**Kick-off: countertop nigiri rice former**

Our rental customers run sushi bars, hotel buffets and festival stalls, and few of them have a trained rice hand. They need a countertop machine that turns seasoned rice into pressed nigiri bases and presents them one at a time to be picked up. Units go out for a weekend, come back sticky, and go out again. We plan 1,500 a year at a factory cost of at most €1,400 each, tooling included.

**Output**
- Bases of 12 to 20 g, with weight and firmness set separately.
- At least 1,000 an hour.
- Each base must hide under a fish slice of 65 by 30 mm.
- One fill takes at least 1.4 kg of rice, which is warm, sticky and inclined to bridge.

**Place**
- No more than 340 mm wide, 400 mm deep without the mains plug, and 380 mm high when shut. In use it may take another 100 mm of counter in front.
- No more than 16 kg empty, since one person carries it.
- Mains of 100 to 240 V through an IEC C14 inlet. Stalls share small inverters, so the running input is at most 60 W at 230 V.

**Hard use**
- Everything that touches rice comes out without tools and is washed by hand every day. Vinegar, salt and steam are normal.
- People lean on whatever stands open. Allow 20 N at the free edge of anything low in front, and 40 N on anything high.
- Our depots must be able to change any drive without taking the food side apart.

**Safety**
- No hand may reach moving parts, and opening or leaving off a guard must stop them without relying on software.
- IEC 60335-2-64 applies, as do the EU rules on food-contact materials.

Processes and suppliers are open. Please come back with a layout, the loads behind it, and a plain list of what it doesn't yet meet.

---

## What 1,000 sticky pieces an hour ask for

A piece may take 3.6 s, including the time to pick it up. Separate settings for weight and firmness mean that metering and pressing must be separate motions. The fish slice sets the piece: I choose 23 mm wide and 55 long.

The hard-use loads are 20 N on a lowered tray, 40 N on an open lid, and a jam in every drive.

## Getting from a heap to one piece

| Choice | Taken | Rejected, and why |
|---|---|---|
| Shaping | Rollers pinch off a loose portion, a paddle presses it | Rollers that form the finished piece: one pocket volume ties firmness to weight |
| Pressing place | One fixed die | Turntable of four radial moulds: 2 × (14 + 55 + 4) = 146 mm across, with 10 for front wall and clearances and a 250 mm drive bay behind, makes 406 deep against 400 |
| Delivery | Sliding carrier | Chute at 40°: 65 mm of run costs 55 mm of height, 394 against 380 |
| Drives | Five, each with its own control | One motor with cams: both settings would need adjustable linkages |

The rice falls through a vertical stack: stirrers at 240 mm above the counter, feed rollers at 175, forming rollers at 118, carrier bed at 26. A stainless bulkhead separates this wet side from the drives behind it.

## Metering, pinching, pressing

**Stirrers.** The hopper's upper walls slope 60° or more. Two fingered stirrers turn the same way at 15 and 20 rpm, to break bridges. If one finger takes the whole stalled drive, its tip sees 4.2 N m / 28 mm = 150 N. That gives 41 MPa at the sleeve and about 44 MPa halfway out, where the taper is weakest. Acetal yields at about 65 MPa at room temperature, so it survives a single stall; repeated stalls in warm rice have to be tested.

**Feed.** The 45 mm rollers stand 67.7 apart, which leaves a column 22.7 thick. A turn of 50° draws 19.6 mm, or 24.5 cm³, about 17 g of loose rice. The feed angle alone sets the weight.

**Forming.** Two six-pocket rollers stand 60.2 apart. Their pocket floors, at a radius of 20, close round a portion 20 thick. From the nip down, the end plates step back 3.5 mm each, which frees the portion's ends.

**Press.** The paddle's angle sets the height, and so the density. It gives 0.8 N m / 31 mm = 26 N, on 22 by 55 mm: 21 kPa.

**Carrier.** It is the die's floor, and moves 65 mm. Its front wall shuts the case's port when it is home, its rear wall when it is out.

The moves take 60/90 = 0.67 s, 2 × 81/240 = 0.68 s and 2 × 65/250 = 0.52 s. With starts and stops that is about 2 s.

## What a jam may break

The working loads are my allowances, still to be measured. A limit of 0.6 A on each gearmotor sets its peak.

| Axis | Load | Drive's peak | What bears it |
|---|---|---|---|
| Forming | 3 N m | 4.2 N m | Teeth: 140 N / (12 × 1.5 × 0.39) = 20 MPa |
| Feed | 2 N m | 3.4 N m | Teeth: 101 N / (8 × 1.5 × 0.40) = 21 MPa |
| Stirrers | 3 N m | 4.2 N m | Finger, 44 MPa |
| Press | 0.8 N m | 1.2 N m | Flatted 10 mm shaft |
| Carrier | 10 N | 20 N | Flatted rod end and hand nut |

At 21 MPa the acetal teeth keep a factor of 3 on yield; their fatigue and the two flatted ends still have to be worked out.

The rollers are cantilevered, so that they pull off forwards. A 140 N load at a roller's middle, 49.5 mm ahead of the front bearing, puts 140 × 89.5/40 = 313 N on that bearing. A 6000 bearing carries about 1.9 kN at rest. A tie plate joins the rear ends of the four roller housings, so the tooth loads don't bend the bulkhead.

## Stops for people who lean

The tray opens 93°, which leaves its lip about 0.5 mm over the counter. A heavier hand then bends it onto the counter. Before that, 20 N × 77.5 mm on a 10.3 mm lever puts 75 N on each of two studs.

The open lid leans on the rear hopper studs: 40 N × 198/43 = 184 N, or 92 N each. Screwed steel keepers are there to hold it on its hinge pins against the reaction, about 111 N each with the push itself; whether their 2.2 mm screws stay in the ABS needs a pull test. But the push also tips the machine: 40 N × 532 mm = 21 N m, against 128 N × 121 mm = 15 N m for 13 kg at mid-depth, over the rear feet. So the lid must lift off instead of standing open. Without the keepers nothing holds or guides it on its pins, so a catch that opens without tools has to be worked out.

## Who makes what, at 1,500 a year

| Pieces | Material | Process, and what it asks |
|---|---|---|
| Base, bulkhead, side walls, motor and tie plates, index disc, hinge keepers | Stainless 304 | Laser and bend; no tooling, notches beside flanges |
| Rear cover | Stainless 304, 1 mm | Turret punch; louvres open downward |
| Cheeks, top strip; lid, front cover, tray | ABS V0; ABS | Injection moulding; even walls, draft, leaning shut-off edges |
| Rollers, rear plate, landing plate | HDPE | Injection moulding; rollers hollow, with welded caps |
| Front plate | Copolyester | Injection moulding; clear, so the rollers can be seen with the cover off |
| Hopper, retainer, hopper lid | PP | Injection moulding |
| Paddle, carrier, bushes, stirrers | Acetal, stirrers over a 304 core | Injection moulding |
| Gears | Acetal, PA6 | Injection moulding; bores drilled afterwards |
| Shafts; studs, posts, pinions | 304; 303 | Turning; shafts ground, pinions hobbed |
| Bearing housings | Aluminium 6061-T6 | Turning |

Milled food parts would save the moulds, but the cost aim rules out machining thousands of rollers a year. It also favours repetition: four identical roller cartridges, one 40-tooth gear in three places, and one pinion wide enough for both gear planes.

## Bought parts and wiring

I buy three 24 V gearmotors, the press servo, the carrier actuator, a 108 W supply, bearings, food-grade lip seals, sensors and magnets.

Magnets in the lid, the front cover and both roller plates close four reed switches in series with a relay coil. If one is missing, all five drives lose power without software.

No cable crosses a moving joint or the rice zone. Leads pass the walls in grommets, and the right cheek's leads have enough slack for it to lie beside the machine.

## Building it and washing it

1. Build the six shaft cartridges, then fit four to the bulkhead with gears, motor plate and actuators.
2. Dress both side walls. The stirrer gears go on the left and the main board on the right.
3. Screw the bulkhead to the base and the walls to the bulkhead, and seal the seams.
4. Fit the food parts by hand: plates, rollers, paddle, carrier, hopper, stirrers.
5. Add top strip, cheeks, feet and rear cover.

For washing, the front cover lifts off its studs and three knurled nuts free the carrier, plates and rollers. The stirrers lift out after their retainer. Shaft seals change from the wet side, once the cross pin in front of them is driven out.

For depot work, the index sensor's two screws come out first, so that its fork drops off the disc. The motor plate then draws out through the rear with both its motors, shifted about 1 mm to the left once the pinions are clear, so that the feed motor passes the opening's edge. The stirrer gears lie behind the left cheek.

## Against the brief

| Target | Verdict |
|---|---|
| 12 to 20 g, firmness separate | Provided for; weight scatter to be tested |
| 1,000 an hour | About 2 s of moves leaves 1.6 s for the hood's flap and picking up; to be tested |
| Under a 65 by 30 slice | Met: 23 to 24 wide with the die's draft, 55 long, and the carrier's walls stop it spreading past 63 |
| 1.4 kg a fill | Estimated 1.6 kg in 2.3 litres; to be tested, and bridging with it |
| 340 × 400 × 380 mm | Met: 301 × 350 × 339 |
| 100 mm in front | Met by the tray, which reaches 68; the hood with its flap open still has to be fitted in |
| 16 kg | Estimated 13 to 14.3 kg; to be weighed |
| 100 to 240 V, C14 | Met: the supply takes 100 to 240 V, through a fused C14 inlet |
| 60 W running | To be tested at working loads; missed with the three gearmotors and one actuator at their limits: 2.3 A × 24 V = 55 W, and 2.5 W for the 5 V control, leave the supply only 2 W to lose. The controller must cap their total current |
| No tools for washing | Met for hopper, stirrers, rollers, plates, paddle, carrier and tray; shaft ends, carrier rod and bulkhead stay in place and are wiped: is that enough for the buyer? |
| Vinegar, salt and steam | Missed for the bearing housings and both actuators' centring spigots, whose bare aluminium is exposed on the wet side: they must be anodised or made of stainless steel. The rest to be tested |
| 20 N and 40 N on open parts | Missed for the open lid, which tips the machine; tray, hood and stops to be tested |
| Any drive changed with the food side in place | Met for the three gearmotors; missed for press and carrier, whose screws are on the wet side. Both need mounts that release from the rear, and the paddle a bearing at its rear end to hold it while its shaft is out; the hand nut in front frees the carrier's rod. Their way out past supply and inlet has to be worked out |
| No hand at moving parts | Missed for the carrier, which slides out in the open with up to 20 N; reach to stirrers, rollers and press to be tested. A clear lift-off hood with a flap, both switched in the relay's chain, must cover the carrier's run; the time and the relay wear that this adds to each pick-up have to be tested |
| Guards stop the drives without software | Met for lid, front cover and both roller plates while the relay works; if its contact welds, only the controller notices, so a second relay must go in series. Missed for the tray, which has no switch, so the carrier can run into it with up to 20 N when it is shut. It needs one in that chain which closes only when it is down; the place for it beside pivot, stop and feet has to be worked out |
| IEC 60335-2-64, food contact | To be tested |
| €1,400 | Not costed; parts, labour and moulds must be priced before release. Moulded food parts, untooled sheet and repeated parts serve it |

Trade-offs I accept:
- The stirrers have no encoder, and a stall shows only in their current.
- The stirrer bushes wear and are replaced.
- The side walls' cut edges need brushing by hand before bending, or they stay sharp.

The model that follows still has the hinged lid, the bare carrier, the unswitched tray, the single relay, the bare aluminium on the wet side and the actuators' wet-side screws, with no bearing at the paddle's rear end. All six hold up its release: the first four can hurt someone, the fifth corrodes, and the depots need the last.

design.py (build123d, millimetres) builds the pieces and their assembly, and ends with product, the parts list, where each made piece names the folder of its shop programs. Its other words: bodies: what moves as one, the first standing still; joins: how the copies of a body hold; joints: a tree, each at 0 in the pose drawn; after: joints that move first; holds_by: the pair that keeps a setting, or hand, or load; flexible: thin and springy; stops: copies that meet at the end of a range; couples: gears, screws, belts and cables; cables: drawn only; order: each copy with the way it comes from, and how far; show: about six seconds of the product at work; comes_out: pulls right out; in_place: wound, tied or threaded where it sits; carries: the load of its use; yearly: how many are made in a year; spec: the ratings, loads, sizes and flows of such a product; drives: what moves each axis; tools: tool points with their payload. Part 1 of 4:

FILE: design.py
"""Countertop nigiri rice former: a hopper with two stirrers, feed and forming rollers, a press, and a carrier that brings each piece out."""

from functools import cache
from math import atan2, acos, cos, degrees, dist, pi, radians, sin, tan

from build123d import *


# ---- Body
HALF_WIDTH, DEPTH, BOTTOM, TOP = 150.5, 340, 10, 330.5
SHEET, BEND_R = 1.5, 1.5  # frame sheet and its inside bend radius
WALL_X = 112  # inner faces of the stainless side walls
CHEEK_X = WALL_X + SHEET
NOSE_R, REAR_R, HEEL_R = 44, 24, 11  # corners of the side outline: top front, top rear, bottom
SKIN, CHEEK_WALL, DRAFT = 2.5, 3, 0.6  # moulded walls and least draft
INSIDE_R, ROOT_R, SHUT_OFF = 1.2, 1, 4  # rounds between moulded walls and at the roots of ribs; lean of the edges at which a mould's halves shut on each other
EDGE_BREAK = 0.3  # on the cut edges of sheet that a hand meets
SHOULDER_X, CHEEK_LEAN = 126, 0.025  # where a cheek begins to round off, and its slope up to there
CHEEK_ROUND = (20, 18, 13, 25)  # how far it rounds in: front, rear, bottom, top
CHEEK_FACE_R = (6, 6, 10, 20)  # corners of its flat face
CHEEK_HOOKS = [(6.5, 49.5), (17.5, 300)]  # y, z of the cheek's screws whose heads show in the side gaps; they slide into slots in the wall's front edge
CHEEK_KEYS, CHEEK_SLIDE = [(300, 288), (316, 95)], 14  # two more go into keyholes; the cheek slides back to its place
HOOK_NECK_D, HOOK_NECK_L, HOOK_HEAD_D, HOOK_HEAD_H, HOOK_HEAD_RAMP = 6.4, SHEET + 0.4, 9.5, 1.5, 0.4
LOW_SLOT, HIGH_SLOT = 7, 7.6  # the low slots set the cheek's height, and the high ones leave room for its shrinkage and warmth
MOUTH_D, KEYHOLE_D, KEY_OVERRUN, SLOT_LAND = 11, 12, 1, 3.5  # each slot tapers from its entry, and only the lowest ends at its neck
CHEEK_LOCK, LOCK_SLOT, LOCK_RIB = (124.5, 38), 4.8, 2.2  # x, y of the screw whose head shows under each cheek; its slot and ribs
LIP_T, LIP_OUT, WALL_TOP = 1.2, 1.8, TOP - 1.7  # each cheek laps its wall's top edge
TOE_X, TOE_YS, TOE_T = 108, (12, 22), 2.3  # and reaches under its front corner
STRIP_SCREWS, INSERT_D = [(205, 313), (298, 313)], 4  # through the walls into heat-set inserts of the top strip
FOOT_X, FOOT_YS, FOOT_D, FOOT_H, FOOT_SEAT_Z = 123, (67, 281), 20, 15, 9

# ---- Control panel
LAND_Y, LAND_X, LAND_Z0, LAND_Z1 = -0.3, 149.8, 48, 270
PANEL_X, PANEL_Z, PANEL_W, PANEL_H, PANEL_R = 131, 187, 31, 160, 3
OVERLAY_T, BACKING_T, OVERLAY_SEAT = 0.254, 0.2, 0.7  # coloured film of 10 mil, the clear film behind it, and depth of their recess
DISPLAY_Z, DISPLAY_W, DISPLAY_H, DISPLAY_T = 181.5, 23, 14, 7.2
EMPTY_Z, EMPTY_W, LAMP_D = 234.5, 13.5, 3.8
LAMPS = [(120.5, 218), (120.5, 210.5), (PANEL_X, 132.5)]  # weight, compression, running
KEY_PADS = [(199.5, 16, 13), (163.5, 24, 12), (150, 24, 12), (123.5, 24, 27)]  # z, width, height: mode, up, down, start
KEY_ZS, KEY_RISE, KEY_H = (199.5, 162.5, 151, 122.5), 0.4, 8  # as soldered, the switches stand 0.1 under the embossed film
KEY_HOLES, KEY_HOLE_R = [(11, 191.5, 207), (12.5, 144.3, 170), (12.5, 109.5, 137)], 2  # half width, bottom and top of the openings in cheek and backing, over which the film is free
PANEL_SCREWS = [(139.5, 214), *((PANEL_X + u, 140.6) for u in (-9, 9))]  # under the overlay, into standoffs pressed into the board
PANEL_BOARD_Y, PANEL_BOARD_W, PANEL_BOARD_Z0, PANEL_BOARD_Z1, PCB, PANEL_SPACER = 8, 29, 114, 241, 1.6, 5
PANEL_SOCKET = (PANEL_X, 226)  # on the back of the display board
ROCKER_X, ROCKER_Z, ROCKER_CUT = 135.5, 68.5, (17, 24)
ROCKER_FIELD_Z, ROCKER_FIELD_H, ROCKER_PIP = 68.5, 38, (120, 82.5)

# ---- Lid and top strip
HINGE_Y, HINGE_Z, KNUCKLE_R = 185, 334, 5
HINGE_PIN, HINGE_PIN_FREE, HINGE_PIN_X, HINGE_PIN_L = 4, 4.3, 61, 28  # the spring pin in the strip and out of it
LID_SLOT, KEEPER_X, KEEPER_L, KEEPER_T, KEEPER_SCREW = 4.6, 94, 16, 2, (92, 184.2)  # the lid drops over the pins, and a keeper closes each slot
KEEPER_EDGES, KEEPER_BOSS, KEEPER_HEEL_X, KEEPER_HEEL_T = (-5, 3), 5, 100, 1.6  # the keepers bear the open lid's stop: each fills the ridge, is screwed beside the pin's end and leans on a rib
KNUCKLE_XS, KNUCKLE_W, KNUCKLE_PLAY = (-70, 0, 70), 24, 0.3
LID_HALF, LID_Z0, LID_TOP, LID_CROWN, LID_EDGE_R, LID_SKIRT = 110, 272, 330, 1.5, 5, 9.5
GAP_WAIST_Z, GAP_H = LID_TOP - 0.7, 10  # the gaps for the knuckles flare under the lid's skin
RAMP_Y, RIDGE_HALF, RIDGE_END_R = 173, 108.5, 3.5  # foot of the ramp up to the hinge ridge, and its closed ends
LID_OPEN = 112  # it stays open on a counter that leans 10 degrees
LID_RIB_X, LID_RIB_T, LID_TAIL_Y, LID_KEEL = 104.2, 2.8, 233, 3.4
LID_COVE, LID_COVE_R = (106.1, 325.8), 0.55
BAR_MAGNET, MAGNET_CAP_T, MAGNET_LEDGE = (6, 20, 5), 1, 1.1  # each magnet is sealed in under a welded cap
LID_MAGNET, LID_MAGNET_Z = (103, 27), 304  # in the nose, with its poles up and down; as the lid lifts, its field along the upright reed switch falls through zero
GRIP_HALF, GRIP_H, GRIP_OUT, RECESS_H, RECESS_DEPTH = 57, 13, 3.5, 15, 6
STRIP_Y0, STRIP_Y1, STRIP_Z0, STRIP_BROW_Z, STRIP_EDGE_R = 191.5, 338.5, 303, 324.5, 4
GUTTER_W, GUTTER_DEPTH, GUTTER_FILL, STRIP_END_T = 1.5, 6.5, 3.3, 3.3  # a rebate along each end of the strip takes a bead of sealant
DRIP_Y0, DRIP_Y1, DRIP_Z, SILL_H = 338.7, 340.3, 295, 7  # a sill ends both gutters, and its lip hangs over the rear cover
PIP_X, PIP_Y, DOME_X = 75, 308, 101
BAFFLE_Y, FOAM_W, FOAM_T, FOAM_SQUEEZE = 236.5, 10, 4, 1.2  # the strip's baffle stands on a foam seal on the deck, ahead of its end

# ---- Front cover and tray
FRONT_HALF, COVER_Z0, COVER_Z1, COVER_LEG_Z, COVER_DEPTH = 111, 98, 270, 92, 12
STAR_PITCH, STAR_Z, GROOVE_W, GROOVE_FLOOR, GROOVE_DEPTH = 27.4, 193.5, 0.8, 0.2, 0.3  # hemp-leaf relief
STUD_D, STUD_L = 6, 14
STUD_TAP, POST_TAP = (3, 6.5), (4, 10)  # thread and depth
COVER_STUD_Y, COVER_STUD_ZS = 6.2, (256, 126)
CHANNEL_X = WALL_X - STUD_L - 0.5  # floor of the channels that slide over the studs
COVER_MAGNET, COVER_MAGNET_Y, COVER_LIP = (-104, 170), 18, 5
HORN_X, HORN_L, HORN_OUT = 109.4, 20, 7.5  # the channels' mouths flare to the rear, and catch a cover that leans 3 degrees
TRAY_Z0, TRAY_SILL_Z, TRAY_Z1, TRAY_BARREL_HALF, TRAY_RIM = 12, 20, 94.5, 88, 8
TRAY_OPEN = 93  # its lip then hangs just over the counter, which takes a heavy hand off the stops
PIVOT_Y, PIVOT_Z, PIVOT_D, PIVOT_BORE, PIVOT_L = 9, 17, 5, 5.3, 40
LUG_X, LUG_W, LUG_END, LUG_R = 98, 12, (17.5, 9.3), 4.5  # centre and radius of its round end
LUG_LEAN, LUG_Z1 = 25, 25  # its back, which meets the stop
SLOT_LEAN, BARB, WEB_X, WEB_T = 6, 0.8, 73, 3  # its slots snap over the pins; two thirds open, it pulls off for washing
TRAY_MAGNET_X, TRAY_MAGNET_Y, CATCH_Z = 98, 10, 68

# ---- Rollers
FORM_Z, FORM_D, POCKETS, POCKET_FLOOR = 118, 59.4, 6, 20  # two pockets close round a loose portion 20 wide
FEED_Z, FEED_D, FEED_RIBS = 175, 45, 12  # the column between them is 23 thick
ROLLER_Y, ROLLER_L, ROLLER_GAP = 83.5, 55, 0.5  # rear face, length, end clearance
ROOM_R, CAP_R, CAP_T, HUB_R = 18.3, 19.3, 2, 7.6  # each roller is hollow, and closed by a welded cap
PLATE_T, PLATE_DEPTH, PLATE_HALF, PLATE_Z0, PLATE_Z1 = 3.5, 8.5, 88, 23.5, 199.5
PLATE_POST_X, PLATE_POST_Z, PLATE_POST_D, PLATE_POST_L, PLATE_POST_THREAD = 58, 150, 8, 64, 14
CASE_WALL, CASE_TOP, CASE_FOOT, CASE_KNEE = 3.4, 195, 60, 80  # guard round rollers and press, closed but for the port
CHAMBER_HALF, SHROUD_GAP, SHROUD_END, SCRAPER_Z = 15, 0.7, 45, 159.4  # side walls of the press chamber
TONGUE, TONGUE_PLAY, GROOVE_FLARE = 1.8, 0.15, 10  # the inner walls run on into tapered grooves of the front plate
CHUTE_HALF, STRIPPER_GAP, STRIPPER_Z = 14.5, 0.8, 82.5
RELIEF_HALF, RELIEF_Z, RELIEF_DEPTH = 14, 90, 3.5  # from the nip down, both plates step back from the portion's ends
EAR_X, EAR_Z, EAR_H, PLATE_MAGNET = 106, 108, 26, (24, 12, 7)  # an ear on each plate carries the magnet for its reed switch
RIB_DEPTH, RIB_T, RIB_PITCH, GUIDE_X = 16, 2.4, 13, 20  # ribs of the front plate
LANDING_HALF, LANDING_Y0, LANDING_Y1, LANDING_H, TRACK_HALF, PEG_X, PEG_Y = 80, 18, 88.5, 6.3, 16, 60, 58

# ---- Press and carrier
DIE_HALF, DIE_TOP, DIE_END, PORT_Z = 11.5, 56, 36, 54  # the portion drops between two walls; the left one curves on round the paddle's axis
PADDLE_AT, PADDLE_R0, PADDLE_R1, PADDLE_DOME, PADDLE_HOOK, JOURNAL_L = (-31, 40), 20.1, 42, 3, 52, 3.5
PADDLE_LEVEL, PADDLE_RANGE = 68, 81  # degrees from open to where it leaves a piece 17 high, and to 10 high
BED_Z, BED_T, CARRIER_Y0, CARRIER_Y1, CARRIER_PLAY, CARRIER_WALL, BEAM_NOTCH = 26, 3, 20.8, 89.5, 0.4, 3.2, 8
PUSHER_AT, STROKE, ARM_Z, BOSS_D, BOSS_Y, BOSS_L, ROD_HOLE = (44, 40), 65, 29, 14, 25, 6, 16
ACTUATOR_PILOT, ACTUATOR_PCD, OUTPUT_D, SPIGOT_FLAT, PUSHER_SPIGOT_D = 20, 28, 10, 1.5, 8  # face and output of both actuators
SERVO_D, SERVO_L, SERVO_SHAFT_L, PUSHER_W, PUSHER_L = 36, 80, 25, 28, 160

# ---- Hopper and stirrers
STIR_FRONT, STIR_REAR = (58, 240), (118, 240)
STIR_X, CORE_L, CORE_D, SOCKET_DEPTH = -82.5, 155.5, 14, 11  # steel core, from its coupling end
NECK_Z, NECK_D, STIR_SHIFT = 135, 8, 14.5  # its journal; slid off its shaft, the bare part passes the slot over the seat
BUSH_L, BUSH_FLOOR, BUSH_KEY, SEAT_X, SEAT_HALF = 13.5, 2, 8.6, 75.5, 9.7  # the journal runs in a capped bush, which is keyed into a collar of the hopper
SLEEVE_Z, SLEEVE_L, STIR_D = 17.5, 116, 20
ROD_0, ROD_PITCH, RODS, ROD_R, END_ROD_R = 25.5, 12.5, 9, 28, 16
ROD_ROOT, ROD_TIP = (14, 4.6), (6, 3)  # one finger alone bears the stalled drive, at 41 MPa
OUTLET_Z, OUTLET_Y0, OUTLET_Y1, OUTLET_HALF, LEDGE_SLOPE = 201, 29, 83, 41, 48  # the fingers sweep the ledges
TROUGH_HALF, FLARE_Z, SLOPE, HOPPER_HALF, HOPPER_Y0, HOPPER_Y1, HOPPER_TOP, HOPPER_LID_FLANGE = 68, 252, 60, 92, 24, 176, 314, 3.5
BAY_X0, BAY_X1, BAY_Y0, BAY_Y1, BAY_Z, BAY_LEDGE, BAY_PLAY = 71.6, 90.5, 42, 134, 231, 4, 0.25  # open below; it holds the retainer
HANGER_X, HANGER_HALF, HANG_Z, HOPPER_TILT = 102, 6.5, 305, 2.3  # lugs of the hopper, their studs, and the tilt that unhooks it
HANG_YS = (55, HINGE_Y - (HINGE_Z - HANG_Z) * tan(radians(LID_OPEN / 2)))  # the rear studs also stop the open lid

# ---- Shaft cartridges: z runs from the wet face of the housing to the gear
SHAFT_D, COLLAR_D, BORE_PLAY, PIN_D, PIN_L, CENTRE_DEPTH = 10, 13, 0.1, 4, 26, 2.2
NOSE_ANGLE, CROSS_SINK_D = 20, 5.2  # lead-in and countersink, which spare the seal's lip
BEARING_SEAT_D = SHAFT_D + 0.006  # ground to ISO 286 k5 under the inner rings
HOUSING_D, HOUSING_L, SPIGOT_D, HOUSING_PCD, HOUSING_TAP_DEPTH = 45, 60, 30, 38, 8
STIR_FACE, STIR_CHAMFER = 30, 3  # a stirrer's housing is that much shorter at its wet end
BEARING_D, BEARING_W, BEARING_ZS = 26, 8, (9, 49)  # seats for 6000 ball bearings
SEAL_D, SEAL_W, SHOULDER_D = 22, 7, 19  # seat for a DIN 3760 seal, open to the wet side
CIRCLIP_Z, CIRCLIP_D, CIRCLIP_GROOVE = 57.1, 27.2, 1.3  # DIN 472 groove
GEAR_Z, GEAR_L, GEAR_FACE, FEED_FACE, GEAR_PIN_Z, SLOT_DEPTH = 64.5, 21, 12, 8, 67.5, 5
ECLIP_Z, ECLIP_D, ECLIP_GROOVE, SHAFT_END = 85.6, 8, 1.1, 89  # DIN 6799 groove
GEAR_BORE, ROLLER_BORE = SHAFT_D + BORE_PLAY, SHAFT_D + 2 * BORE_PLAY  # drilled after moulding
AXLE_D, AXLE_SHOULDER_D, AXLE_SEAT, AXLE_GROOVE, AXLE_END = SHAFT_D, 16, GEAR_Z - HOUSING_L - 0.1, ECLIP_Z - HOUSING_L, SHAFT_END - HOUSING_L
AXLE_FLANGE_D, AXLE_FLANGE_T, AXLE_SPIGOT_L, AXLE_PCD, AXLE_ANGLES = 35, 4, 1.4, 22, (70, 190, 310)  # its screws clear the deck
ROLLER_NOSE, ROLLER_PIN_Z, STIR_NOSE, STIR_PIN_Z, DRIVE_SLOT = -58, -12.5, 19, 25.5, 6
MODULE, FORM_TEETH, FEED_TEETH, IDLER_TEETH, PINION_TEETH, BACKLASH = 1.5, 40, 45, 30, 20, 0.24  # the gears are named by their pitch diameters
MESH_PLAY = 0.2  # added to each centre distance, for the scatter of laser-cut holes and moulded teeth
PINION_ZS, PINION_HUB_D, PINION_HUB_L, PINION_FACE, MOTOR_SHAFT_D, SET_SCREW_D = (5.5, 5.5, 2.5), 20, 8, 22, 8, 5
DISC_D, DISC_T, DISC_SCREW_R, DISC_Z, DISC_SLOT_R = 56, 1, 15, 91, 25
MOTOR_D, MOTOR_L, ENCODER_L, MOTOR_PILOT, MOTOR_PCD = 42, 95, 14, 25, 35  # face of a 42 mm planetary gearmotor

# ---- Frame
BASE_Z, BASE_Y0, BASE_HALF, WING_Y1, REAR_Y, INLET_WALL_Z = FOOT_H, 26, 134, 314, 337.5, 65.5
FLOOR_Z = BASE_Z + SHEET
FLANGE = 18
BULKHEAD_Y, DECK_Z, DECK_KNEE_Y, DECK_L, DECK_SLOPE = 92.5, 201.5, 128, 154, 40
DECK_FLANGE, SEAM, RELIEF = (100, 150), 0.4, 2  # along the slope; gap to the walls; notch beside a flange
BEAD_W, BEAD_H, DRAIN_Y = 4, 2, 122  # sealant along the bulkhead's edges, and drain slots behind it
BULKHEAD_SCREW_ZS, FLOOR_SCREW_X = (40, 110, 180), 60
REAR_SCREW_X, REAR_SCREW_ZS, REAR_COVER_T, REAR_LAP = 102, (82, 184, 286), 1, 4  # the cover laps over the base's upstand
LOUVRE, LOUVRE_Z, LOUVRE_PITCH, LOUVRE_COUNT = (50, 8, 4), 240, (58, 14), (3, 6)  # air outlets, open downward
POST_D, POST_L, POSTS = 12, 96, [(-25, 74), (62, 76), (-78, 184), (78, 184)]
MOTOR_PLATE_Y, MOTOR_PLATE_T, TIE_PLATE_Y = BULKHEAD_Y + SHEET + POST_L, 2, BULKHEAD_Y + HOUSING_L
SUPPLY_X, SUPPLY_Y, SUPPLY_SCREW_PITCH, SUPPLY_LIFT = -55, 250, 78, 5
INLET_X, INLET_Z, INLET_CUT = 55, 40, (27, 31)  # IEC 60320 C14 inlet with fuse drawer
EARTH_STUD = (14, 296)
MAINS_Y, MAINS_Z, SIGNAL_Y, SIGNAL_ZS = 313, 60, 295, {-1: 150, 1: 205}
MAINS_HOLE, SIGNAL_HOLE, INDEX_HOLE, GROMMET_WALL = 14, 26, 18, 2  # each grommet passes the plugs of its leads
BEAM, PIECE_SENSOR_Z, SENSOR_PITCH, LENS_D = (56, 199.3), 33, 16, 6
LID_REED, COVER_REED, CATCH_Y = (LID_MAGNET[1] + 12, LID_MAGNET_Z - 3), (22, COVER_MAGNET[1]), TRAY_MAGNET_Y + 12
PLATE_FACES = {-1: ROLLER_Y + ROLLER_GAP, 1: ROLLER_Y - ROLLER_L - ROLLER_GAP}  # the rear plate's ear is on the left, the front plate's on the right
PLATE_REEDS = {s: (y + s * PLATE_MAGNET[2] / 2, EAR_Z) for s, y in PLATE_FACES.items()}
BOARD_Y, BOARD_Z, BOARD_W, BOARD_H, BOARD_INSET, BOARD_STANDOFF = 298, 30, 110, 90, 5, 10
BOARD_HOLES = [(u, v) for u in (BOARD_INSET, BOARD_W - BOARD_INSET) for v in (BOARD_INSET, BOARD_H - BOARD_INSET)]
SOCKETS = {  # on the main board: place and number of ways
    "power": (19, 10, 3), "stirrer": (42, 10, 2), "forming": (66, 10, 2), "feed": (90, 10, 2),
    "panel": (20, 83, 6), "encoder": (37.5, 83, 4), "index": (51.5, 83, 3), "piece": (64.5, 83, 3),
    "emitter": (77.5, 83, 3), "receiver": (90.5, 83, 3), "lid": (102, 68, 2), "cover": (102, 57, 2), "rear plate": (102, 46, 2), "front plate": (102, 35, 2),
    "press": (78, 10, 4), "carrier": (54, 10, 4)}
POWER_SOCKETS, POWER_PITCH = ("power", "stirrer", "forming", "feed"), 3.96  # JST VH; the supply's has three ways, the middle one empty, so that no motor's lead takes its place
SIGNAL_PITCH, ENCODER_PITCH = 2.5, 2  # JST XH, and JST PH for the encoder, whose lead then fits no actuator's socket
PLUG_BODIES = {POWER_PITCH: (3.9, 8.5, 16.5), SIGNAL_PITCH: (4.9, 5.8, 10), ENCODER_PITCH: (3.9, 4.5, 8)}  # length beyond the pins, width, mated height
M3_CLEAR, M4_CLEAR, M4_CLOSE, CLINCH_HOLE, STANDOFF_HOLE = 3.4, 4.5, 4.2, 5.4, 4.2

X, Y, Z = Vector(1, 0, 0), Vector(0, 1, 0), Vector(0, 0, 1)
SIDES = (-1, 1)
ON_FLOOR = (Align.CENTER, Align.CENTER, Align.MIN)


def polar(centre, length, angle):
    return centre[0] + length * cos(radians(angle)), centre[1] + length * sin(radians(angle))


def bearing_of(a, b):
    return degrees(atan2(b[1] - a[1], b[0] - a[0]))


def centres(teeth_a, teeth_b):
    return MODULE * (teeth_a + teeth_b) / 2 + MESH_PLAY


def meshing(centre, teeth, tooth, other, other_teeth):
    """The direction of a tooth of the other gear, when one of this gear points along tooth."""
    line = bearing_of(centre, other)
    return (line + 180 - (180 - teeth * (line - tooth)) / other_teeth) % (360 / other_teeth)


def between(a, reach_a, b, reach_b):
    """The upper of the two points that lie at those distances from a and b."""
    span = dist(a, b)
    return polar(a, reach_a, bearing_of(a, b) + degrees(acos((reach_a**2 + span**2 - reach_b**2) / (2 * reach_a * span))))


# ---- Gear centres
FORM_X, FEED_X = centres(FORM_TEETH, FORM_TEETH) / 2, centres(FEED_TEETH, FEED_TEETH) / 2
ROLLERS = [(-FORM_X, FORM_Z), (FORM_X, FORM_Z), (-FEED_X, FEED_Z), (FEED_X, FEED_Z)]
FORM_MOTOR = polar(ROLLERS[0], centres(FORM_TEETH, PINION_TEETH), 220)
FEED_MOTOR = polar(ROLLERS[3], centres(FEED_TEETH, PINION_TEETH), -35)
IDLERS = [polar(STIR_REAR, centres(FORM_TEETH, IDLER_TEETH), -28),
          between(STIR_FRONT, centres(IDLER_TEETH, IDLER_TEETH), STIR_REAR, centres(FORM_TEETH, IDLER_TEETH))]
STIR_MOTOR = polar(IDLERS[0], centres(IDLER_TEETH, PINION_TEETH), 0)
INDEX_SENSOR = (FORM_X, FORM_Z - DISC_SLOT_R - 7)
INDEX_LEAD = (0, INDEX_SENSOR[1])
DECK_SCREW = polar(polar((DECK_KNEE_Y, DECK_Z), sum(DECK_FLANGE) / 2, DECK_SLOPE), FLANGE - 7, DECK_SLOPE - 90)
FOAM_AT = (BAFFLE_Y - DECK_KNEE_Y) / cos(radians(DECK_SLOPE)) + (FOAM_T - FOAM_SQUEEZE) * tan(radians(DECK_SLOPE))  # along the slope
FLANGE_SCREW_Y = BULKHEAD_Y + FLANGE - 7
WALL_SCREWS = [*((FLANGE_SCREW_Y, z) for z in BULKHEAD_SCREW_ZS), DECK_SCREW]
LUG_TOUCH = polar(polar(LUG_END, LUG_R + STUD_D / 2, LUG_LEAN), 0.3, LUG_LEAN + 90)
TRAY_STOP = polar((PIVOT_Y, PIVOT_Z), dist((PIVOT_Y, PIVOT_Z), LUG_TOUCH), bearing_of((PIVOT_Y, PIVOT_Z), LUG_TOUCH) + TRAY_OPEN)
STUDS = [*((COVER_STUD_Y, z) for z in COVER_STUD_ZS), *((y, HANG_Z) for y in HANG_YS), TRAY_STOP]


def housing_holes(centre):
    return [polar(centre, HOUSING_PCD / 2, a) for a in (30, 150, 270)]


def motor_holes(centre):
    return [polar(centre, MOTOR_PCD / 2, a) for a in (45, 135, 225, 315)]


def actuator_holes(centre):
    return [polar(centre, ACTUATOR_PCD / 2, a) for a in (45, 135, 225, 315)]


def axle_holes(centre):
    return [polar(centre, AXLE_PCD / 2, a) for a in AXLE_ANGLES]


def sensor_holes(centre, angle=0):
    return [polar(centre, s * SENSOR_PITCH / 2, angle) for s in SIDES]


# ---- Sketching aids
def side(x):
    """The plane across the machine at x; its coordinates are y and z."""
    return Plane.YZ.offset(x)


def front(y):
    """The plane at y that faces the user; its coordinates are x and z."""
    return Plane.XZ.offset(-y)


def plan(z):
    return Plane.XY.offset(z)


def at(origin, z_dir, x_dir=None):
    return Location(Plane(origin, x_dir=x_dir, z_dir=z_dir))


def up(z):
    return Pos(0, 0, z)


def shape(plane, *corners):
    """A polygon on the plane; a corner is (u, v), or (u, v, radius) if it is rounded."""
    clockwise = sum(a[0] * b[1] - a[1] * b[0] for a, b in zip(corners, corners[1:] + corners[:1])) < 0
    with BuildSketch(plane) as sketch:
        Polygon(*[c[:2] for c in corners[::-1 if clockwise else 1]], align=None)
        for u, v, radius in (c for c in corners if len(c) > 2 and c[2]):
            fillet(sketch.vertices().sort_by_distance((u, v, 0))[0], radius)
    return sketch.sketch


def rect(plane, u0, u1, v0, v1, radius=0):
    radii = radius if isinstance(radius, (tuple, list)) else [radius] * 4
    return shape(plane, *[(*c, r) for c, r in zip([(u0, v0), (u1, v0), (u1, v1), (u0, v1)], radii)])


def both_sides(*corners):
    """The right half of an outline, completed by its mirror image."""
    return [*corners, *[(-c[0], *c[1:]) for c in reversed(corners)]]


def discs(plane, d, *places):
    with BuildSketch(plane) as sketch:
        with Locations(*places):
            Circle(d / 2)
    return sketch.sketch


def slot(plane, centre, length, width, angle=0):
    with BuildSketch(plane) as sketch:
        with Locations(centre):
            SlotOverall(length, width, rotation=angle)
    return sketch.sketch


def flatted(plane, d, play=0):
    """The section of a shaft with a flat toward +v, or of its socket."""
    with BuildSketch(plane) as sketch:
        Circle(d / 2 + play)
        with Locations((0, d / 2 - SPIGOT_FLAT + play)):
            Rectangle(d, d, align=(Align.CENTER, Align.MIN), mode=Mode.SUBTRACT)
    return sketch.sketch


def bend(plane, corner, leg_u, leg_v, t=SHEET):
    """The section of a right-angle bend, from its outer corner and the signed lengths of its legs."""
    (u, v), tu, tv = corner, t if leg_u > 0 else -t, t if leg_v > 0 else -t
    return shape(plane, (u, v, BEND_R + t), (u + leg_u, v), (u + leg_u, v + tv), (u + tu, v + tv, BEND_R), (u + tu, v + leg_v), (u, v + leg_v))


def lathe(*corners):
    """Half a section of a round piece, as (radius, z)."""
    return shape(Plane.XZ, *corners)


def lean(length, angle=DRAFT):
    return length * tan(radians(angle))


def drafted(section, length, angle=DRAFT):
    """A level section, drawn up or down by that length; its sides lean in by the angle."""
    with BuildPart() as prism:
        extrude(section, amount=length, dir=Z)
        draft([f for f in prism.faces() if abs(f.normal_at().Z) < 0.1], plan(section.vertices()[0].Z), angle if length > 0 else -angle)
    return prism.part


def corners_of(sketch):
    """The vertices at which its outline kinks."""
    edges = sketch.wire().order_edges()
    return [sketch.vertices().sort_by_distance(a @ 1)[0] for a, b in zip(edges, edges[1:] + edges[:1]) if (a % 1).get_angle(b % 0) > 5]


def pocket_of(section, depth, radius=INSIDE_R):
    """The room of a moulded pocket, with draft and a rounded floor."""
    with BuildPart() as room:
        extrude(section, amount=depth, taper=1)
        fillet(room.faces().sort_by(Axis((0, 0, 0), section.face().normal_at()))[-1].edges(), radius)
    return room.part


def deck(along, above=0):
    """A place on the sloping deck, as y and z."""
    return polar(polar((DECK_KNEE_Y, DECK_Z), along, DECK_SLOPE), above, DECK_SLOPE + 90)


# ---- Cheeks
@cache
def cheek_body(wall):
    """The right cheek as a solid, so far under its skin."""
    rows = [(CHEEK_X - bool(wall), 0), ((CHEEK_X + SHOULDER_X) / 2, 0), (SHOULDER_X, 0)]
    rows += [(SHOULDER_X + (HALF_WIDTH - wall - SHOULDER_X) * sin(radians(a)), 1 - cos(radians(a))) for a in (15, 30, 45, 60, 75, 88)]
    sections = []
    for x, f in rows:
        y0, y1, z0, z1 = [(x - CHEEK_X) * CHEEK_LEAN + wall + (inset - wall) * f for inset in CHEEK_ROUND]
        radii = [(rim - wall) * (1 - f) + face * f for rim, face in zip((HEEL_R, HEEL_R, REAR_R, NOSE_R), CHEEK_FACE_R)]
        sections.append(rect(side(x), y0, DEPTH - y1, BOTTOM + z0, TOP - z1, radii))
    with BuildPart() as body:
        loft(sections)
    return body.part


def land_body(wall):
    """The raised land of the control panel, so far under its skin."""
    x0, x1, z0, z1, rise = CHEEK_X - bool(wall), LAND_X - wall, LAND_Z0 + wall, LAND_Z1 - wall, lean(LAND_X - CHEEK_X, 1)
    with BuildPart() as body:
        extrude(shape(front(LAND_Y + wall), (x0, z0), (x1, z0 + rise, 5 - wall), (x1, z1 - rise, 5 - wall), (x0, z1)), amount=-30)
        if wall:
            face = [(x0, LAND_Y + wall), (x1 + 1, LAND_Y + wall + lean(x1 + 1 - x0)), (x1 + 1, -5), (x0, -5)]
            extrude(shape(plan(0), *face), amount=TOP, mode=Mode.SUBTRACT)
        else:
            fillet([e for e in body.faces().sort_by(Axis.Y)[0].edges() if e.center().X > x0 + 1], 1.5)
    return body.part


def foot_notches():
    """For the feet, and a slot for the locking screw."""
    with BuildPart() as notches:  # they widen toward the rim
        for (x, y), r in ((CHEEK_LOCK, LOCK_SLOT / 2), *(((FOOT_X, y), FOOT_D / 2 + 0.2) for y in FOOT_YS)):
            x0, x1 = CHEEK_X - 2, x + r + 0.5
            mouth, end = r + lean(x - x0, SHUT_OFF), r - lean(x1 - x, SHUT_OFF)
            extrude(shape(plan(BOTTOM - 2), (x0, y - mouth), (x1, y - end, 0.9 * r), (x1, y + end, 0.9 * r), (x0, y + mouth)), amount=8)
    return notches.part


def key_outlines(tongue=False):
    """In the backing, a tongue reaches into the lowest opening and glazes the start key's lamp."""
    halves = [[(half, z0, KEY_HOLE_R), (half, z1, KEY_HOLE_R)] for half, z0, z1 in KEY_HOLES]
    if tongue:
        reach = LAMP_D / 2 + 1.3
        halves[2] += [(reach, KEY_HOLES[2][2], 1), (reach, LAMPS[2][1] - reach, reach - 0.2)]
    return [both_sides(*[(u, z - PANEL_Z, r) for u, z, r in half]) for half in halves]


def key_openings(tongue=False):
    return [shape(Plane.XY, *corners) for corners in key_outlines(tongue)]


def panel_openings():
    """Recess for the overlay, the holes behind it for display, lamps, keys and screws, and the rocker's below it."""
    face, floor = front(LAND_Y - 1), LAND_Y + OVERLAY_SEAT
    with BuildPart() as cuts:
        extrude(rect(face, PANEL_X - PANEL_W / 2 - 0.2, PANEL_X + PANEL_W / 2 + 0.2, PANEL_Z - PANEL_H / 2 - 0.2, PANEL_Z + PANEL_H / 2 + 0.2, PANEL_R + 0.2), amount=-1 - OVERLAY_SEAT)
        extrude(rect(face, PANEL_X - PANEL_W / 2, PANEL_X + PANEL_W / 2 + 1, ROCKER_FIELD_Z - ROCKER_FIELD_H / 2 + 1, ROCKER_FIELD_Z + ROCKER_FIELD_H / 2, 4), amount=-1.3)
        extrude(discs(front(LAND_Y), 1.8, ROCKER_PIP), amount=-0.3, taper=-30, mode=Mode.SUBTRACT)
        with BuildSketch(face):
            with Locations((PANEL_X, DISPLAY_Z)):
                Rectangle(DISPLAY_W + 0.4, DISPLAY_H + 0.6)
            with Locations((PANEL_X, EMPTY_Z)):
                SlotOverall(EMPTY_W + 0.4, LAMP_D + 0.4)
            with Locations(*LAMPS[:2]):
                Circle(LAMP_D / 2 + 0.2)
            with Locations((PANEL_X, PANEL_Z)):
                add(key_openings())
            with Locations(*PANEL_SCREWS):
                Circle(M3_CLEAR / 2)
            with Locations((ROCKER_X, ROCKER_Z)):
                Rectangle(*ROCKER_CUT)
        extrude(amount=-1.6 - CHEEK_WALL)
        with Locations(*[at((x, floor, z), Y) for x, z in PANEL_SCREWS]):
            Cone(3.4, M3_CLEAR / 2, 1.7, align=ON_FLOOR)
    return cuts.part


def cheek_bosses(*skins):
    """Each ends in a neck that is a little longer than the wall is thick; in front, a tongue fills the slot behind which the neck has passed."""
    r, boss, places, (upper_y, upper_z) = HOOK_NECK_D / 2, 4, CHEEK_HOOKS + CHEEK_KEYS, CHEEK_HOOKS[1]
    mouth = discs(side(CHEEK_X), HOOK_HEAD_D + 0.2, (upper_y - CHEEK_SLIDE, upper_z))
    with BuildPart() as necks:
        extrude(mouth, amount=-HOOK_NECK_L)
        extrude(discs(side(CHEEK_X), HOOK_NECK_D, *places), amount=-HOOK_NECK_L)
        for y, z in CHEEK_HOOKS:
            extrude(rect(side(CHEEK_X), 0, y, z - r, z + r), amount=-HOOK_NECK_L)
        extrude(rect(side(CHEEK_X), 1.2, DEPTH, BOTTOM, TOP - 1.2, (0, 0, 0, NOSE_R - 1.2)), amount=-SKIN, mode=Mode.INTERSECT)
    with BuildPart() as pocket:  # cores the long upper tongue
        extrude(rect(side(CHEEK_X - HOOK_NECK_L), 6.5, upper_y - boss - 0.2, upper_z - 1.8, upper_z + 1.8, 1), amount=36, taper=DRAFT)
        add(cheek_body(CHEEK_WALL).moved(Pos(-1, 0, 0)), mode=Mode.INTERSECT)
    with BuildPart() as bosses:  # pilot holes for screws of 4 for plastics
        with Locations(*[at((CHEEK_X, y, z), X) for y, z in places]):
            Cone(boss, boss + lean(36), 36, align=ON_FLOOR)
        for y, z in CHEEK_HOOKS:
            extrude(rect(side(CHEEK_X), 0, y, z - boss + 0.2, z + boss - 0.2), amount=36, taper=-DRAFT)
        extrude(mouth, amount=36, taper=-DRAFT)
        add(skins[0].fuse(*skins[1:]) if skins[1:] else skins[0], mode=Mode.INTERSECT)
        add(necks.part)
        add(pocket.part, mode=Mode.SUBTRACT)
        with Locations(*[at((CHEEK_X - HOOK_NECK_L, y, z), X) for y, z in places]):
            Cone(1.65, 1.65 - lean(38, 0.5), 38, align=ON_FLOOR, mode=Mode.SUBTRACT)
    return bosses.part


def cheek_edges():
    """The lip over the wall, the toe under it, and two ribs by which the locking screw draws the cheek against the base."""
    y, half, root = CHEEK_LOCK[1], LOCK_SLOT / 2 + LOCK_RIB, BASE_HALF + 4
    with BuildPart() as edges:
        extrude(rect(side(root), y - half, y + half, BOTTOM + CHEEK_WALL - 0.5, BASE_Z + lean(root - BASE_HALF, 0.5)), amount=CHEEK_X + 1 - root, taper=0.5)
        extrude(rect(side(CHEEK_X), NOSE_R, DEPTH - REAR_R, TOP - LIP_T, TOP), amount=-LIP_OUT, taper=1)
        extrude(rect(side(CHEEK_X), *TOE_YS, BOTTOM, BOTTOM + TOE_T), amount=TOE_X - CHEEK_X, taper=1)
    return edges.part


def make_left_cheek():
    with BuildPart() as cheek:
        add(cheek_body(0))
        add(cheek_body(CHEEK_WALL), mode=Mode.SUBTRACT)
        add(cheek_bosses(cheek_body(CHEEK_WALL / 2)))
        add(cheek_edges())
        add(foot_notches(), mode=Mode.SUBTRACT)
        mirror(about=Plane.YZ, mode=Mode.REPLACE)
    return cheek.part


def make_right_cheek():
    with BuildPart() as cheek:
        add(cheek_body(0))
        add(land_body(0))
        add(cheek_body(CHEEK_WALL), mode=Mode.SUBTRACT)
        add(land_body(CHEEK_WALL), mode=Mode.SUBTRACT)
        add(cheek_bosses(cheek_body(CHEEK_WALL / 2), land_body(CHEEK_WALL / 2)))
        add(cheek_edges())
        add(foot_notches(), mode=Mode.SUBTRACT)
        add(panel_openings(), mode=Mode.SUBTRACT)
    return cheek.part


def key_pads(base):
    with BuildPart() as pads:
        for z, w, h in KEY_PADS:
            extrude(rect(plan(base), -w / 2, w / 2, z - PANEL_Z - h / 2, z - PANEL_Z + h / 2, 2), amount=KEY_RISE, taper=40)
        extrude(discs(plan(base), LAMP_D + 2, (0, LAMPS[2][1] - PANEL_Z)), amount=KEY_RISE, taper=-40, mode=Mode.SUBTRACT)  # the film stays bonded round the lamp in the start key
    return pads.part


def make_overlay():
    """Polyester film with embossed keys, cut out before display and lamps; its back lies on z = 0."""
    with BuildPart() as overlay:
        with BuildSketch():
            RectangleRounded(PANEL_W, PANEL_H, PANEL_R)
        extrude(amount=OVERLAY_T)
        add(key_pads(OVERLAY_T))
        add(key_pads(0), mode=Mode.SUBTRACT)
        with BuildSketch():
            with Locations((0, DISPLAY_Z - PANEL_Z)):
                RectangleRounded(DISPLAY_W, DISPLAY_H, 1.5)
            with Locations((0, EMPTY_Z - PANEL_Z)):
                SlotOverall(EMPTY_W, LAMP_D)
            with Locations(*[(x - PANEL_X, z - PANEL_Z) for x, z in LAMPS]):
                Circle(LAMP_D / 2)
        extrude(amount=OVERLAY_T, mode=Mode.SUBTRACT)
    return overlay.part


def make_overlay_backing():
    """Clear self-adhesive film, laminated to the overlay. It glazes the overlay's windows, and is open only under the keys, where the overlay is whole."""
    with BuildPart() as backing:
        with BuildSketch():
            RectangleRounded(PANEL_W, PANEL_H, PANEL_R)
            add(key_openings(tongue=True), mode=Mode.SUBTRACT)
        extrude(amount=BACKING_T)
    return backing.part


# ---- Lid and top strip
def lid_outline(plane, inset, crown=0):
    z0, z1, y1 = LID_Z0 - bool(inset), LID_TOP + crown - inset, HINGE_Y + KNUCKLE_R - inset
    return shape(plane, (inset, z0), (y1 + lean(HINGE_Z - z0), z0), (y1 + lean(HINGE_Z - z1), z1), (inset + lean(z1 - z0), z1, NOSE_R - inset))


def lid_sides(inset):
    z0, half = LID_Z0 - 2, LID_HALF - inset
    return shape(front(-10), *both_sides((half, z0), (half - lean(75, 0.8), z0 + 75)))


def lid_body(wall):
    with BuildPart() as body:
        loft([lid_outline(side(x), wall, crown) for x, crown in ((-LID_HALF - 1, 0), (0, LID_CROWN), (LID_HALF + 1, 0))])
        extrude(lid_sides(wall), amount=-250, mode=Mode.INTERSECT)
        ends = [e for e in body.edges() if abs(e.center().X) > 100 and e.center().Z > LID_Z0 + 5 and e.center().Y < HINGE_Y - 5]
        fillet(ends, LID_EDGE_R - wall)
    return body.part


def ridge_outline(plane, inset, z0):
    """Ramp and round of the hinge ridge."""
    r, ramp = KNUCKLE_R - inset, degrees(atan2(HINGE_Z - LID_TOP, HINGE_Y - RAMP_Y)) + 90 - degrees(acos(KNUCKLE_R / dist((HINGE_Y, HINGE_Z), (RAMP_Y, LID_TOP))))
    touch = polar((HINGE_Y, HINGE_Z), r, ramp + 90)
    with BuildSketch(plane) as sketch:
        with BuildLine():
            Polyline(touch, polar(touch, (z0 - touch[1]) / sin(radians(ramp)), ramp), (HINGE_Y + r + lean(HINGE_Z - z0), z0), (HINGE_Y + r, HINGE_Z))
            ThreePointArc((HINGE_Y + r, HINGE_Z), (HINGE_Y, HINGE_Z + r), touch)
        make_face()
    return sketch.sketch


def lid_underside():
    """All that lies under and behind the lid's skirts."""
    y0, z0, z1 = LID_SKIRT - 1, LID_Z0 - 2, LID_TOP - LID_SKIRT
    return shape(side(0), (y0, z0), (400, z0), (400, z1), (y0 + lean(z1 - z0, SHUT_OFF), z1, NOSE_R - LID_SKIRT))


def knuckle_gaps(height, angle, half=KNUCKLE_W / 2 + KNUCKLE_PLAY):
    """They are narrowest in the lid's skin, and widen from there, up or down, by that angle."""
    with BuildPart() as gaps:
        for x in KNUCKLE_XS:
            extrude(rect(plan(GAP_WAIST_Z), x - half, x + half, RAMP_Y + 1, HINGE_Y + 12), amount=height, taper=-angle)
    return gaps.part


def hinge_bores():
    with BuildPart() as bores:
        with Locations(*[at((s * HINGE_PIN_X, HINGE_Y, HINGE_Z), s * X) for s in SIDES]):
            Cylinder(HINGE_PIN / 2, WALL_X + 1 - HINGE_PIN_X, align=ON_FLOOR)
    return bores.part


def grip(z0, z1, inset, radius):
    """A finger lip between two heights, with round corners at z1."""
    half, z1 = GRIP_HALF - inset, z1 + (inset if z1 < z0 else -inset)
    with BuildPart() as lip:
        outline = shape(front(SKIN / 2 + inset), *both_sides((half, z0), (half - 0.2, z1, radius - inset)))
        extrude(outline, amount=SKIN / 2 + GRIP_OUT)
        face = inset - GRIP_OUT
        extrude(shape(side(0), (face, z0), (face + lean(abs(z1 - z0), 1), z1), (10, z1), (10, z0)), amount=GRIP_HALF, both=True, mode=Mode.INTERSECT)
        fillet([e for e in lip.faces().sort_by(Axis.Y)[0].edges() if abs(e.center().Z - z0) > 0.1], 2 - 0.6 * inset)
    return lip.part


def ridge_body():
    with BuildPart() as ridge:
        extrude(ridge_outline(side(0), 0, LID_TOP - 2), amount=RIDGE_HALF, both=True)
        extrude(lid_sides(LID_HALF - RIDGE_HALF - 0.5), amount=-250, mode=Mode.INTERSECT)
        fillet([e for e in ridge.edges() if abs(e.center().X) > 100 and e.center().Z > LID_TOP], RIDGE_END_R)
    return ridge.part


def bar_outline(grow):
    return [s * (size / 2 + grow) for size in BAR_MAGNET[:2] for s in SIDES]


def magnet_seat(mouth, depth, cored):
    """A boss from that plane back to the wall, with a ledge for the cap, the magnet's pocket, and a core below it."""
    with BuildPart() as boss:
        extrude(rect(mouth, *bar_outline(MAGNET_LEDGE + 1.2), 2.2), amount=depth, taper=-1)
        extrude(rect(mouth, *bar_outline(MAGNET_LEDGE), 1), amount=MAGNET_CAP_T, mode=Mode.SUBTRACT)
        extrude(rect(mouth, *bar_outline(0.15)), amount=MAGNET_CAP_T + BAR_MAGNET[2], taper=DRAFT, mode=Mode.SUBTRACT)
        if cored:
            extrude(rect(mouth, *bar_outline(-0.8), 1), amount=depth, taper=1, mode=Mode.SUBTRACT)
    return boss.part


def make_magnet_cap():
    with BuildPart() as cap:  # without the ridge that melts in the ultrasonic weld
        extrude(rect(Plane.XY, *bar_outline(MAGNET_LEDGE), 1), amount=MAGNET_CAP_T)
    return cap.part


MAGNET_SEATS = [Plane((*LID_MAGNET, LID_MAGNET_Z)), Plane((COVER_MAGNET[0], COVER_MAGNET_Y, COVER_MAGNET[1]), x_dir=X, z_dir=-Y),
                *(Plane((s * TRAY_MAGNET_X, TRAY_MAGNET_Y, CATCH_Z), x_dir=X, z_dir=-Y) for s in SIDES)]
KEEPER_Z = HINGE_Z - LID_SLOT / 2

def hinge_slots():
    r, gap, skirt_z = LID_SLOT / 2, KNUCKLE_XS[2] + KNUCKLE_W / 2 - 1, LID_TOP - LID_SKIRT
    with BuildPart() as slots:  # for the pins, open downward, and their way out through the rear wall
        for s in SIDES:
            with BuildSketch(side(s * gap)):
                with Locations((HINGE_Y, HINGE_Z)):
                    Circle(r)
                    touch = polar((0, 0), r, SHUT_OFF)
                    Polygon(*both_sides((touch[0] + lean(7, SHUT_OFF), touch[1] - 7), touch), align=None)
            extrude(amount=s * 6)
            extrude(rect(plan(skirt_z), s * gap, s * (HINGE_PIN_X + HINGE_PIN_L + 1.3), HINGE_Y, HINGE_Y + 10), amount=LID_TOP - 4 - skirt_z, taper=SHUT_OFF)
    return slots.part


def make_lid():
    rest_z, skirt_z = HANG_Z + STUD_D / 2, LID_TOP - LID_SKIRT
    with BuildPart() as ribs:  # they rest on the hopper studs, and their tails stop the open lid
        y1 = HINGE_Y + KNUCKLE_R - 1
        extrude(shape(side(0), (HANG_YS[0] - 8, rest_z), (HINGE_Y - 28, rest_z), (HINGE_Y - 15, rest_z - LID_KEEL), (HINGE_Y + 14, rest_z - LID_KEEL),
                      (HINGE_Y + 30, rest_z), (LID_TAIL_Y - 1, rest_z), (LID_TAIL_Y, skirt_z), (y1, skirt_z), (y1, LID_TOP - 2), (HANG_YS[0] - 14, LID_TOP - 2)), amount=LID_HALF, both=True)
        with BuildSketch(front(0)):
            with Locations((-LID_RIB_X, 0), (LID_RIB_X, 0)):
                Polygon(*both_sides((LID_RIB_T / 2 - lean(27), rest_z - 4), (LID_RIB_T / 2, rest_z + 23)), align=None)
        extrude(amount=-250, mode=Mode.INTERSECT)
    with BuildPart() as coves:  # they round the floor of the groove between each rib and its skirt
        x, z = LID_COVE
        for s in SIDES:
            with BuildSketch(front(NOSE_R + 2)):
                add(rect(Plane.XY, s * LID_RIB_X, s * (x + 1), z, LID_TOP - 2.2))
                add(discs(Plane.XY, 2 * LID_COVE_R, (s * x, z)), mode=Mode.SUBTRACT)
            extrude(amount=NOSE_R + 2 - y1)
    with BuildPart() as hollows:
        for s in SIDES:
            for x0, x1 in ((KNUCKLE_W / 2 + 3.3, KNUCKLE_XS[2] - KNUCKLE_W / 2 - 3.3), (KNUCKLE_XS[2] + KNUCKLE_W / 2 + 3.3, LID_RIB_X - LID_RIB_T / 2 - 0.1)):
                extrude(rect(plan(LID_TOP - 4), s * x0, s * x1, RAMP_Y - 10, HINGE_Y + 10), amount=14, taper=DRAFT)
        extrude(ridge_outline(side(0), SKIN + 0.1, LID_TOP - 3.5), amount=LID_HALF, both=True, mode=Mode.INTERSECT)
        for s in SIDES:  # what stays is the boss for the keeper's screw and the rib for its heel
            for x, width in ((KEEPER_SCREW[0], KEEPER_BOSS), (KEEPER_HEEL_X, KEEPER_HEEL_T)):
                extrude(rect(plan(KEEPER_Z), s * (x - width / 2), s * (x + width / 2), RAMP_Y, HINGE_Y + 10), amount=10, taper=-DRAFT, mode=Mode.SUBTRACT)
    with BuildPart() as seat:  # cored to the pocket's full width, so that the magnet lies on a ledge at each end
        add(magnet_seat(MAGNET_SEATS[0], LID_TOP - LID_MAGNET_Z, False))
        extrude(rect(MAGNET_SEATS[0], *bar_outline(0.15)[:2], *bar_outline(-0.8)[2:]), amount=LID_TOP - LID_MAGNET_Z, taper=DRAFT, mode=Mode.SUBTRACT)
        add(lid_body(0.5), mode=Mode.INTERSECT)
    with BuildPart() as lid:
        add(lid_body(0))
        add(grip(LID_Z0, LID_Z0 + GRIP_H, 0, 8))
        add(ridge_body())
        add(lid_body(SKIN), mode=Mode.SUBTRACT)
        add(grip(LID_Z0 - 1, LID_Z0 + GRIP_H, SKIN, 8), mode=Mode.SUBTRACT)
        extrude(lid_underside(), amount=LID_HALF + 5, both=True, mode=Mode.SUBTRACT)
        add(ribs.part)
        fillet([lid.edges().sort_by_distance((s * (LID_RIB_X - LID_RIB_T / 2), HINGE_Y / 2, LID_TOP - SKIN))[0] for s in SIDES], ROOT_R)
        add(coves.part)
        add(hollows.part, mode=Mode.SUBTRACT)
        add([knuckle_gaps(GAP_H, DRAFT), knuckle_gaps(-GAP_H, SHUT_OFF)], mode=Mode.SUBTRACT)
        add(hinge_slots(), mode=Mode.SUBTRACT)
        extrude(discs(plan(KEEPER_Z), 1.8, *[(s * KEEPER_SCREW[0], KEEPER_SCREW[1]) for s in SIDES]), amount=5.5, taper=0.5, mode=Mode.SUBTRACT)
        add(seat.part)
    return lid.part


def make_hinge_keeper():
    """From the screw's hole, along -x under the pin. It is turned over for the left side."""
    end = KEEPER_X + KEEPER_L / 2 - KEEPER_SCREW[0]
    with BuildPart() as keeper:
        extrude(rect(Plane.XY, end - KEEPER_L, end, *KEEPER_EDGES, 1), amount=KEEPER_T)
        extrude(discs(Plane.XY, 2.4, (0, 0)), amount=KEEPER_T, mode=Mode.SUBTRACT)
    return keeper.part


def strip_outline(plane, inset):
    z0, z1, y0, y1 = STRIP_Z0 - bool(inset), TOP - inset, STRIP_Y0 + inset, STRIP_Y1 - inset
    return shape(plane, (y0 - lean(z1 - z0), z0), (y1, z0), (y1 - lean(z1 - z0), z1, REAR_R - inset), (y0, z1))


def strip_body(wall):
    z0, z1, half = STRIP_Z0 - bool(wall), TOP - wall, WALL_X - STRIP_END_T * bool(wall)
    with BuildPart() as body:
        extrude(strip_outline(side(0), wall), amount=half, both=True)
        if wall:
            extrude(shape(front(0), *both_sides((half, z0), (half - lean(z1 - z0 + 1), z1 + 1))), amount=-400, mode=Mode.INTERSECT)
        ends = [e for e in body.edges() if abs(e.center().X) > 100 and e.center().Z > z0 + 0.5 and e.center().Y > STRIP_Y0 + wall + 5]
        brow = [e for e in body.faces().sort_by(Axis.Y)[0].edges() if e.center().Z > z0 + 0.5]
        fillet(ends + brow if wall else ends, STRIP_EDGE_R - wall)
    return body.part


def sill_outline(plane):
    y = STRIP_Y1 - GUTTER_DEPTH - 1
    return shape(plane, (y, STRIP_Z0), (DRIP_Y1, STRIP_Z0), (DRIP_Y1 - 0.05, STRIP_Z0 + 1), (y, STRIP_Z0 + SILL_H))


def gutter_outline(plane, inset):
    """The rebate in the strip's end, from its floor up to so far under the strip's back."""
    with BuildSketch(plane) as sketch:
        add(strip_outline(Plane.XY, inset))
        add(rect(Plane.XY, STRIP_Y0 - 1 if inset < 0 else STRIP_Y0, STRIP_Y1 - REAR_R - 1, STRIP_Z0, TOP - inset))
        add(strip_outline(Plane.XY, GUTTER_DEPTH), mode=Mode.SUBTRACT)
        add(rect(Plane.XY, HINGE_Y, STRIP_Y1 - REAR_R - 1, STRIP_Z0 - 1, TOP - GUTTER_DEPTH), mode=Mode.SUBTRACT)
        add(sill_outline(Plane.XY), mode=Mode.SUBTRACT)
        add(rect(Plane.XY, HINGE_Y, DEPTH + 5, STRIP_Z0 - 2, STRIP_Z0 + 1), mode=Mode.SUBTRACT)
    return sketch.sketch


def make_gutter_bead():
    """Seals the strip to a wall, below the wall's edge; what is spilt runs along it and off the sill."""
    with BuildPart() as bead:
        extrude(gutter_outline(side(0), GUTTER_DEPTH - GUTTER_FILL), amount=GUTTER_W / 2, both=True)
    return bead.part


def strip_mouth():
    """The front is open below the brow, for the hopper and the lid's tails."""
    half, z0 = WALL_X - STRIP_EDGE_R, STRIP_Z0 - 1
    return shape(front(HINGE_Y - 15), *both_sides((half, z0), (half - lean(STRIP_BROW_Z - z0, SHUT_OFF), STRIP_BROW_Z)))


def strip_holes():
    with BuildPart() as holes:
        for s in SIDES:
            extrude(discs(side(s * (WALL_X + 1)), INSERT_D, *STRIP_SCREWS), amount=-s * 6)
    return holes.part


def strip_baffle():
    """Parts the hopper's room from the electrics. What condenses on it runs onto the deck, and forward."""
    y, z = deck(FOAM_AT, FOAM_T - FOAM_SQUEEZE)
    with BuildPart() as baffle:
        extrude(shape(side(0), (y - 1, TOP - 2), (y - 0.65, z - lean(0.65, DECK_SLOPE)), (y + 0.65, z + lean(0.65, DECK_SLOPE)), (y + 1, TOP - 2)), amount=WALL_X, both=True)
        extrude(shape(front(0), *both_sides((WALL_X - 0.15, z - 1), (WALL_X - 0.05, STRIP_Z0), (WALL_X - 1.6, STRIP_Z0 + 1), (WALL_X - 1.6, TOP))), amount=-DEPTH, mode=Mode.INTERSECT)
    return baffle.part


def make_top_strip():
    r, z0 = KNUCKLE_R, STRIP_BROW_Z
    with BuildPart() as strip:
        add(strip_body(0))
        extrude(sill_outline(side(0)), amount=WALL_X, both=True)
        extrude(rect(plan(STRIP_Z0), -WALL_X, WALL_X, DRIP_Y0, DRIP_Y1), amount=DRIP_Z - STRIP_Z0, taper=1)
        for x in KNUCKLE_XS:
            with BuildPart() as knuckle:
                with BuildSketch(side(x)):
                    with Locations((HINGE_Y, HINGE_Z)):
                        Circle(r)
                    Polygon((HINGE_Y - r, HINGE_Z), (HINGE_Y - r - 0.2, z0), (STRIP_Y0 + 1, z0), (STRIP_Y0 + 1, TOP - 0.5), (HINGE_Y + r + 0.1, TOP - 0.5), (HINGE_Y + r, HINGE_Z), align=None)
                extrude(amount=KNUCKLE_W, both=True)
                extrude(rect(plan(z0), x - KNUCKLE_W / 2, x + KNUCKLE_W / 2, HINGE_Y - 10, HINGE_Y + 10), amount=16, taper=DRAFT, mode=Mode.INTERSECT)
        add(strip_body(SKIN), mode=Mode.SUBTRACT)
        extrude(strip_mouth(), amount=-28, mode=Mode.SUBTRACT)
        for x in KNUCKLE_XS:  # cored from below
            half = KNUCKLE_W / 2 - SKIN
            extrude(rect(plan(z0), x - half, x + half, HINGE_Y - r + SKIN, STRIP_Y0 + 5), amount=TOP - SKIN - 0.5 - z0, taper=1, mode=Mode.SUBTRACT)
            extrude(rect(plan(z0), x - half + 0.2, x + half - 0.2, HINGE_Y - r + SKIN + 0.2, HINGE_Y + r - SKIN - 0.2), amount=5.3 if x else 11, taper=1, mode=Mode.SUBTRACT)
        add(hinge_bores(), mode=Mode.SUBTRACT)
        add(strip_baffle())
        fillet([e for e in strip.edges(Select.NEW) if e.center().Z > STRIP_Z0 + 1], ROOT_R)
        with Locations(*[(s * PIP_X, PIP_Y, TOP) for s in SIDES]):
            Cone(3, 1.6, 1.4, align=ON_FLOOR)
        with BuildPart() as dome:
            with Locations((DOME_X, PIP_Y, TOP)):
                Cone(4, 3.2, 1.8, align=ON_FLOOR)
            fillet(dome.edges().sort_by(Axis.Z)[-1], 2)
        for s in SIDES:
            for y, z in STRIP_SCREWS:  # pads for the inserts
                extrude(rect(plan(TOP - 2.2), s * (WALL_X - 4.8), s * (WALL_X - 1.5), y - 5, y + 5), amount=z - 5 - TOP + 2.2, taper=DRAFT)
            extrude(gutter_outline(side(s * WALL_X), -1), amount=-s * GUTTER_W, mode=Mode.SUBTRACT)
        add(strip_holes(), mode=Mode.SUBTRACT)
    return strip.part


# ---- Front cover and tray
def hemp_leaves():
    """The lands of the relief: each triangle between three stars is split in three about its middle, by V-grooves."""
    column = STAR_PITCH * cos(radians(30))
    core, inradius = column / 3, column / 3 / (1 + 1 / cos(radians(30)))
    with BuildPart() as leaf:
        for y, inset in ((GROOVE_DEPTH, GROOVE_FLOOR / 2), (0, GROOVE_W / 2)):
            with BuildSketch(front(y)):
                keep = 1 - inset / inradius
                Polygon(*[(inradius + (u - inradius) * keep - core, v * keep) for u, v in ((0, STAR_PITCH / 2), (0, -STAR_PITCH / 2), (core, 0))], align=None)
        loft(ruled=True)
    places = []
    for i in range(-5, 5):
        for j in range(-8, 7):
            x, turn = (i * column + core, 0) if (i + j) % 2 else ((i + 1) * column - core, 180)
            places += [Pos(x, 0, STAR_Z + j * STAR_PITCH / 2) * Rot(0, turn + a, 0) for a in (0, 120, 240)]
    return [leaf.part.moved(place) for place in places]


def recess_outline(plane, edge, way, grow):
    """A finger recess that is open at the cover's edge."""
    return shape(plane, *both_sides((GRIP_HALF + grow, edge - way * 12), (GRIP_HALF + grow, edge + way * (RECESS_H + grow), 9 + grow)))


def cover_channels():
    with BuildPart() as channels:  # slide over the studs; their upper ends carry the cover
        r = STUD_D / 2 + 0.2
        for s in SIDES:
            y0, y1, top = COVER_STUD_Y - r, COVER_STUD_Y + r, COVER_STUD_ZS[0] + STUD_D / 2
            outline = shape(side(s * CHANNEL_X), (y0, COVER_LEG_Z - 5), (y1 + HORN_OUT, COVER_LEG_Z - 5), (y1 + HORN_OUT, COVER_Z0), (y1, COVER_Z0 + HORN_L), (y1, top, 2.5), (y0, top, 2.5))
            with BuildPart() as channel:
                extrude(outline, amount=s * (WALL_X - CHANNEL_X), taper=-0.5)
                fillet([e for e in channel.faces().sort_by(Axis.X)[0 if s > 0 else -1].edges() if e.center().Z > COVER_Z0], ROOT_R)
    return channels.part
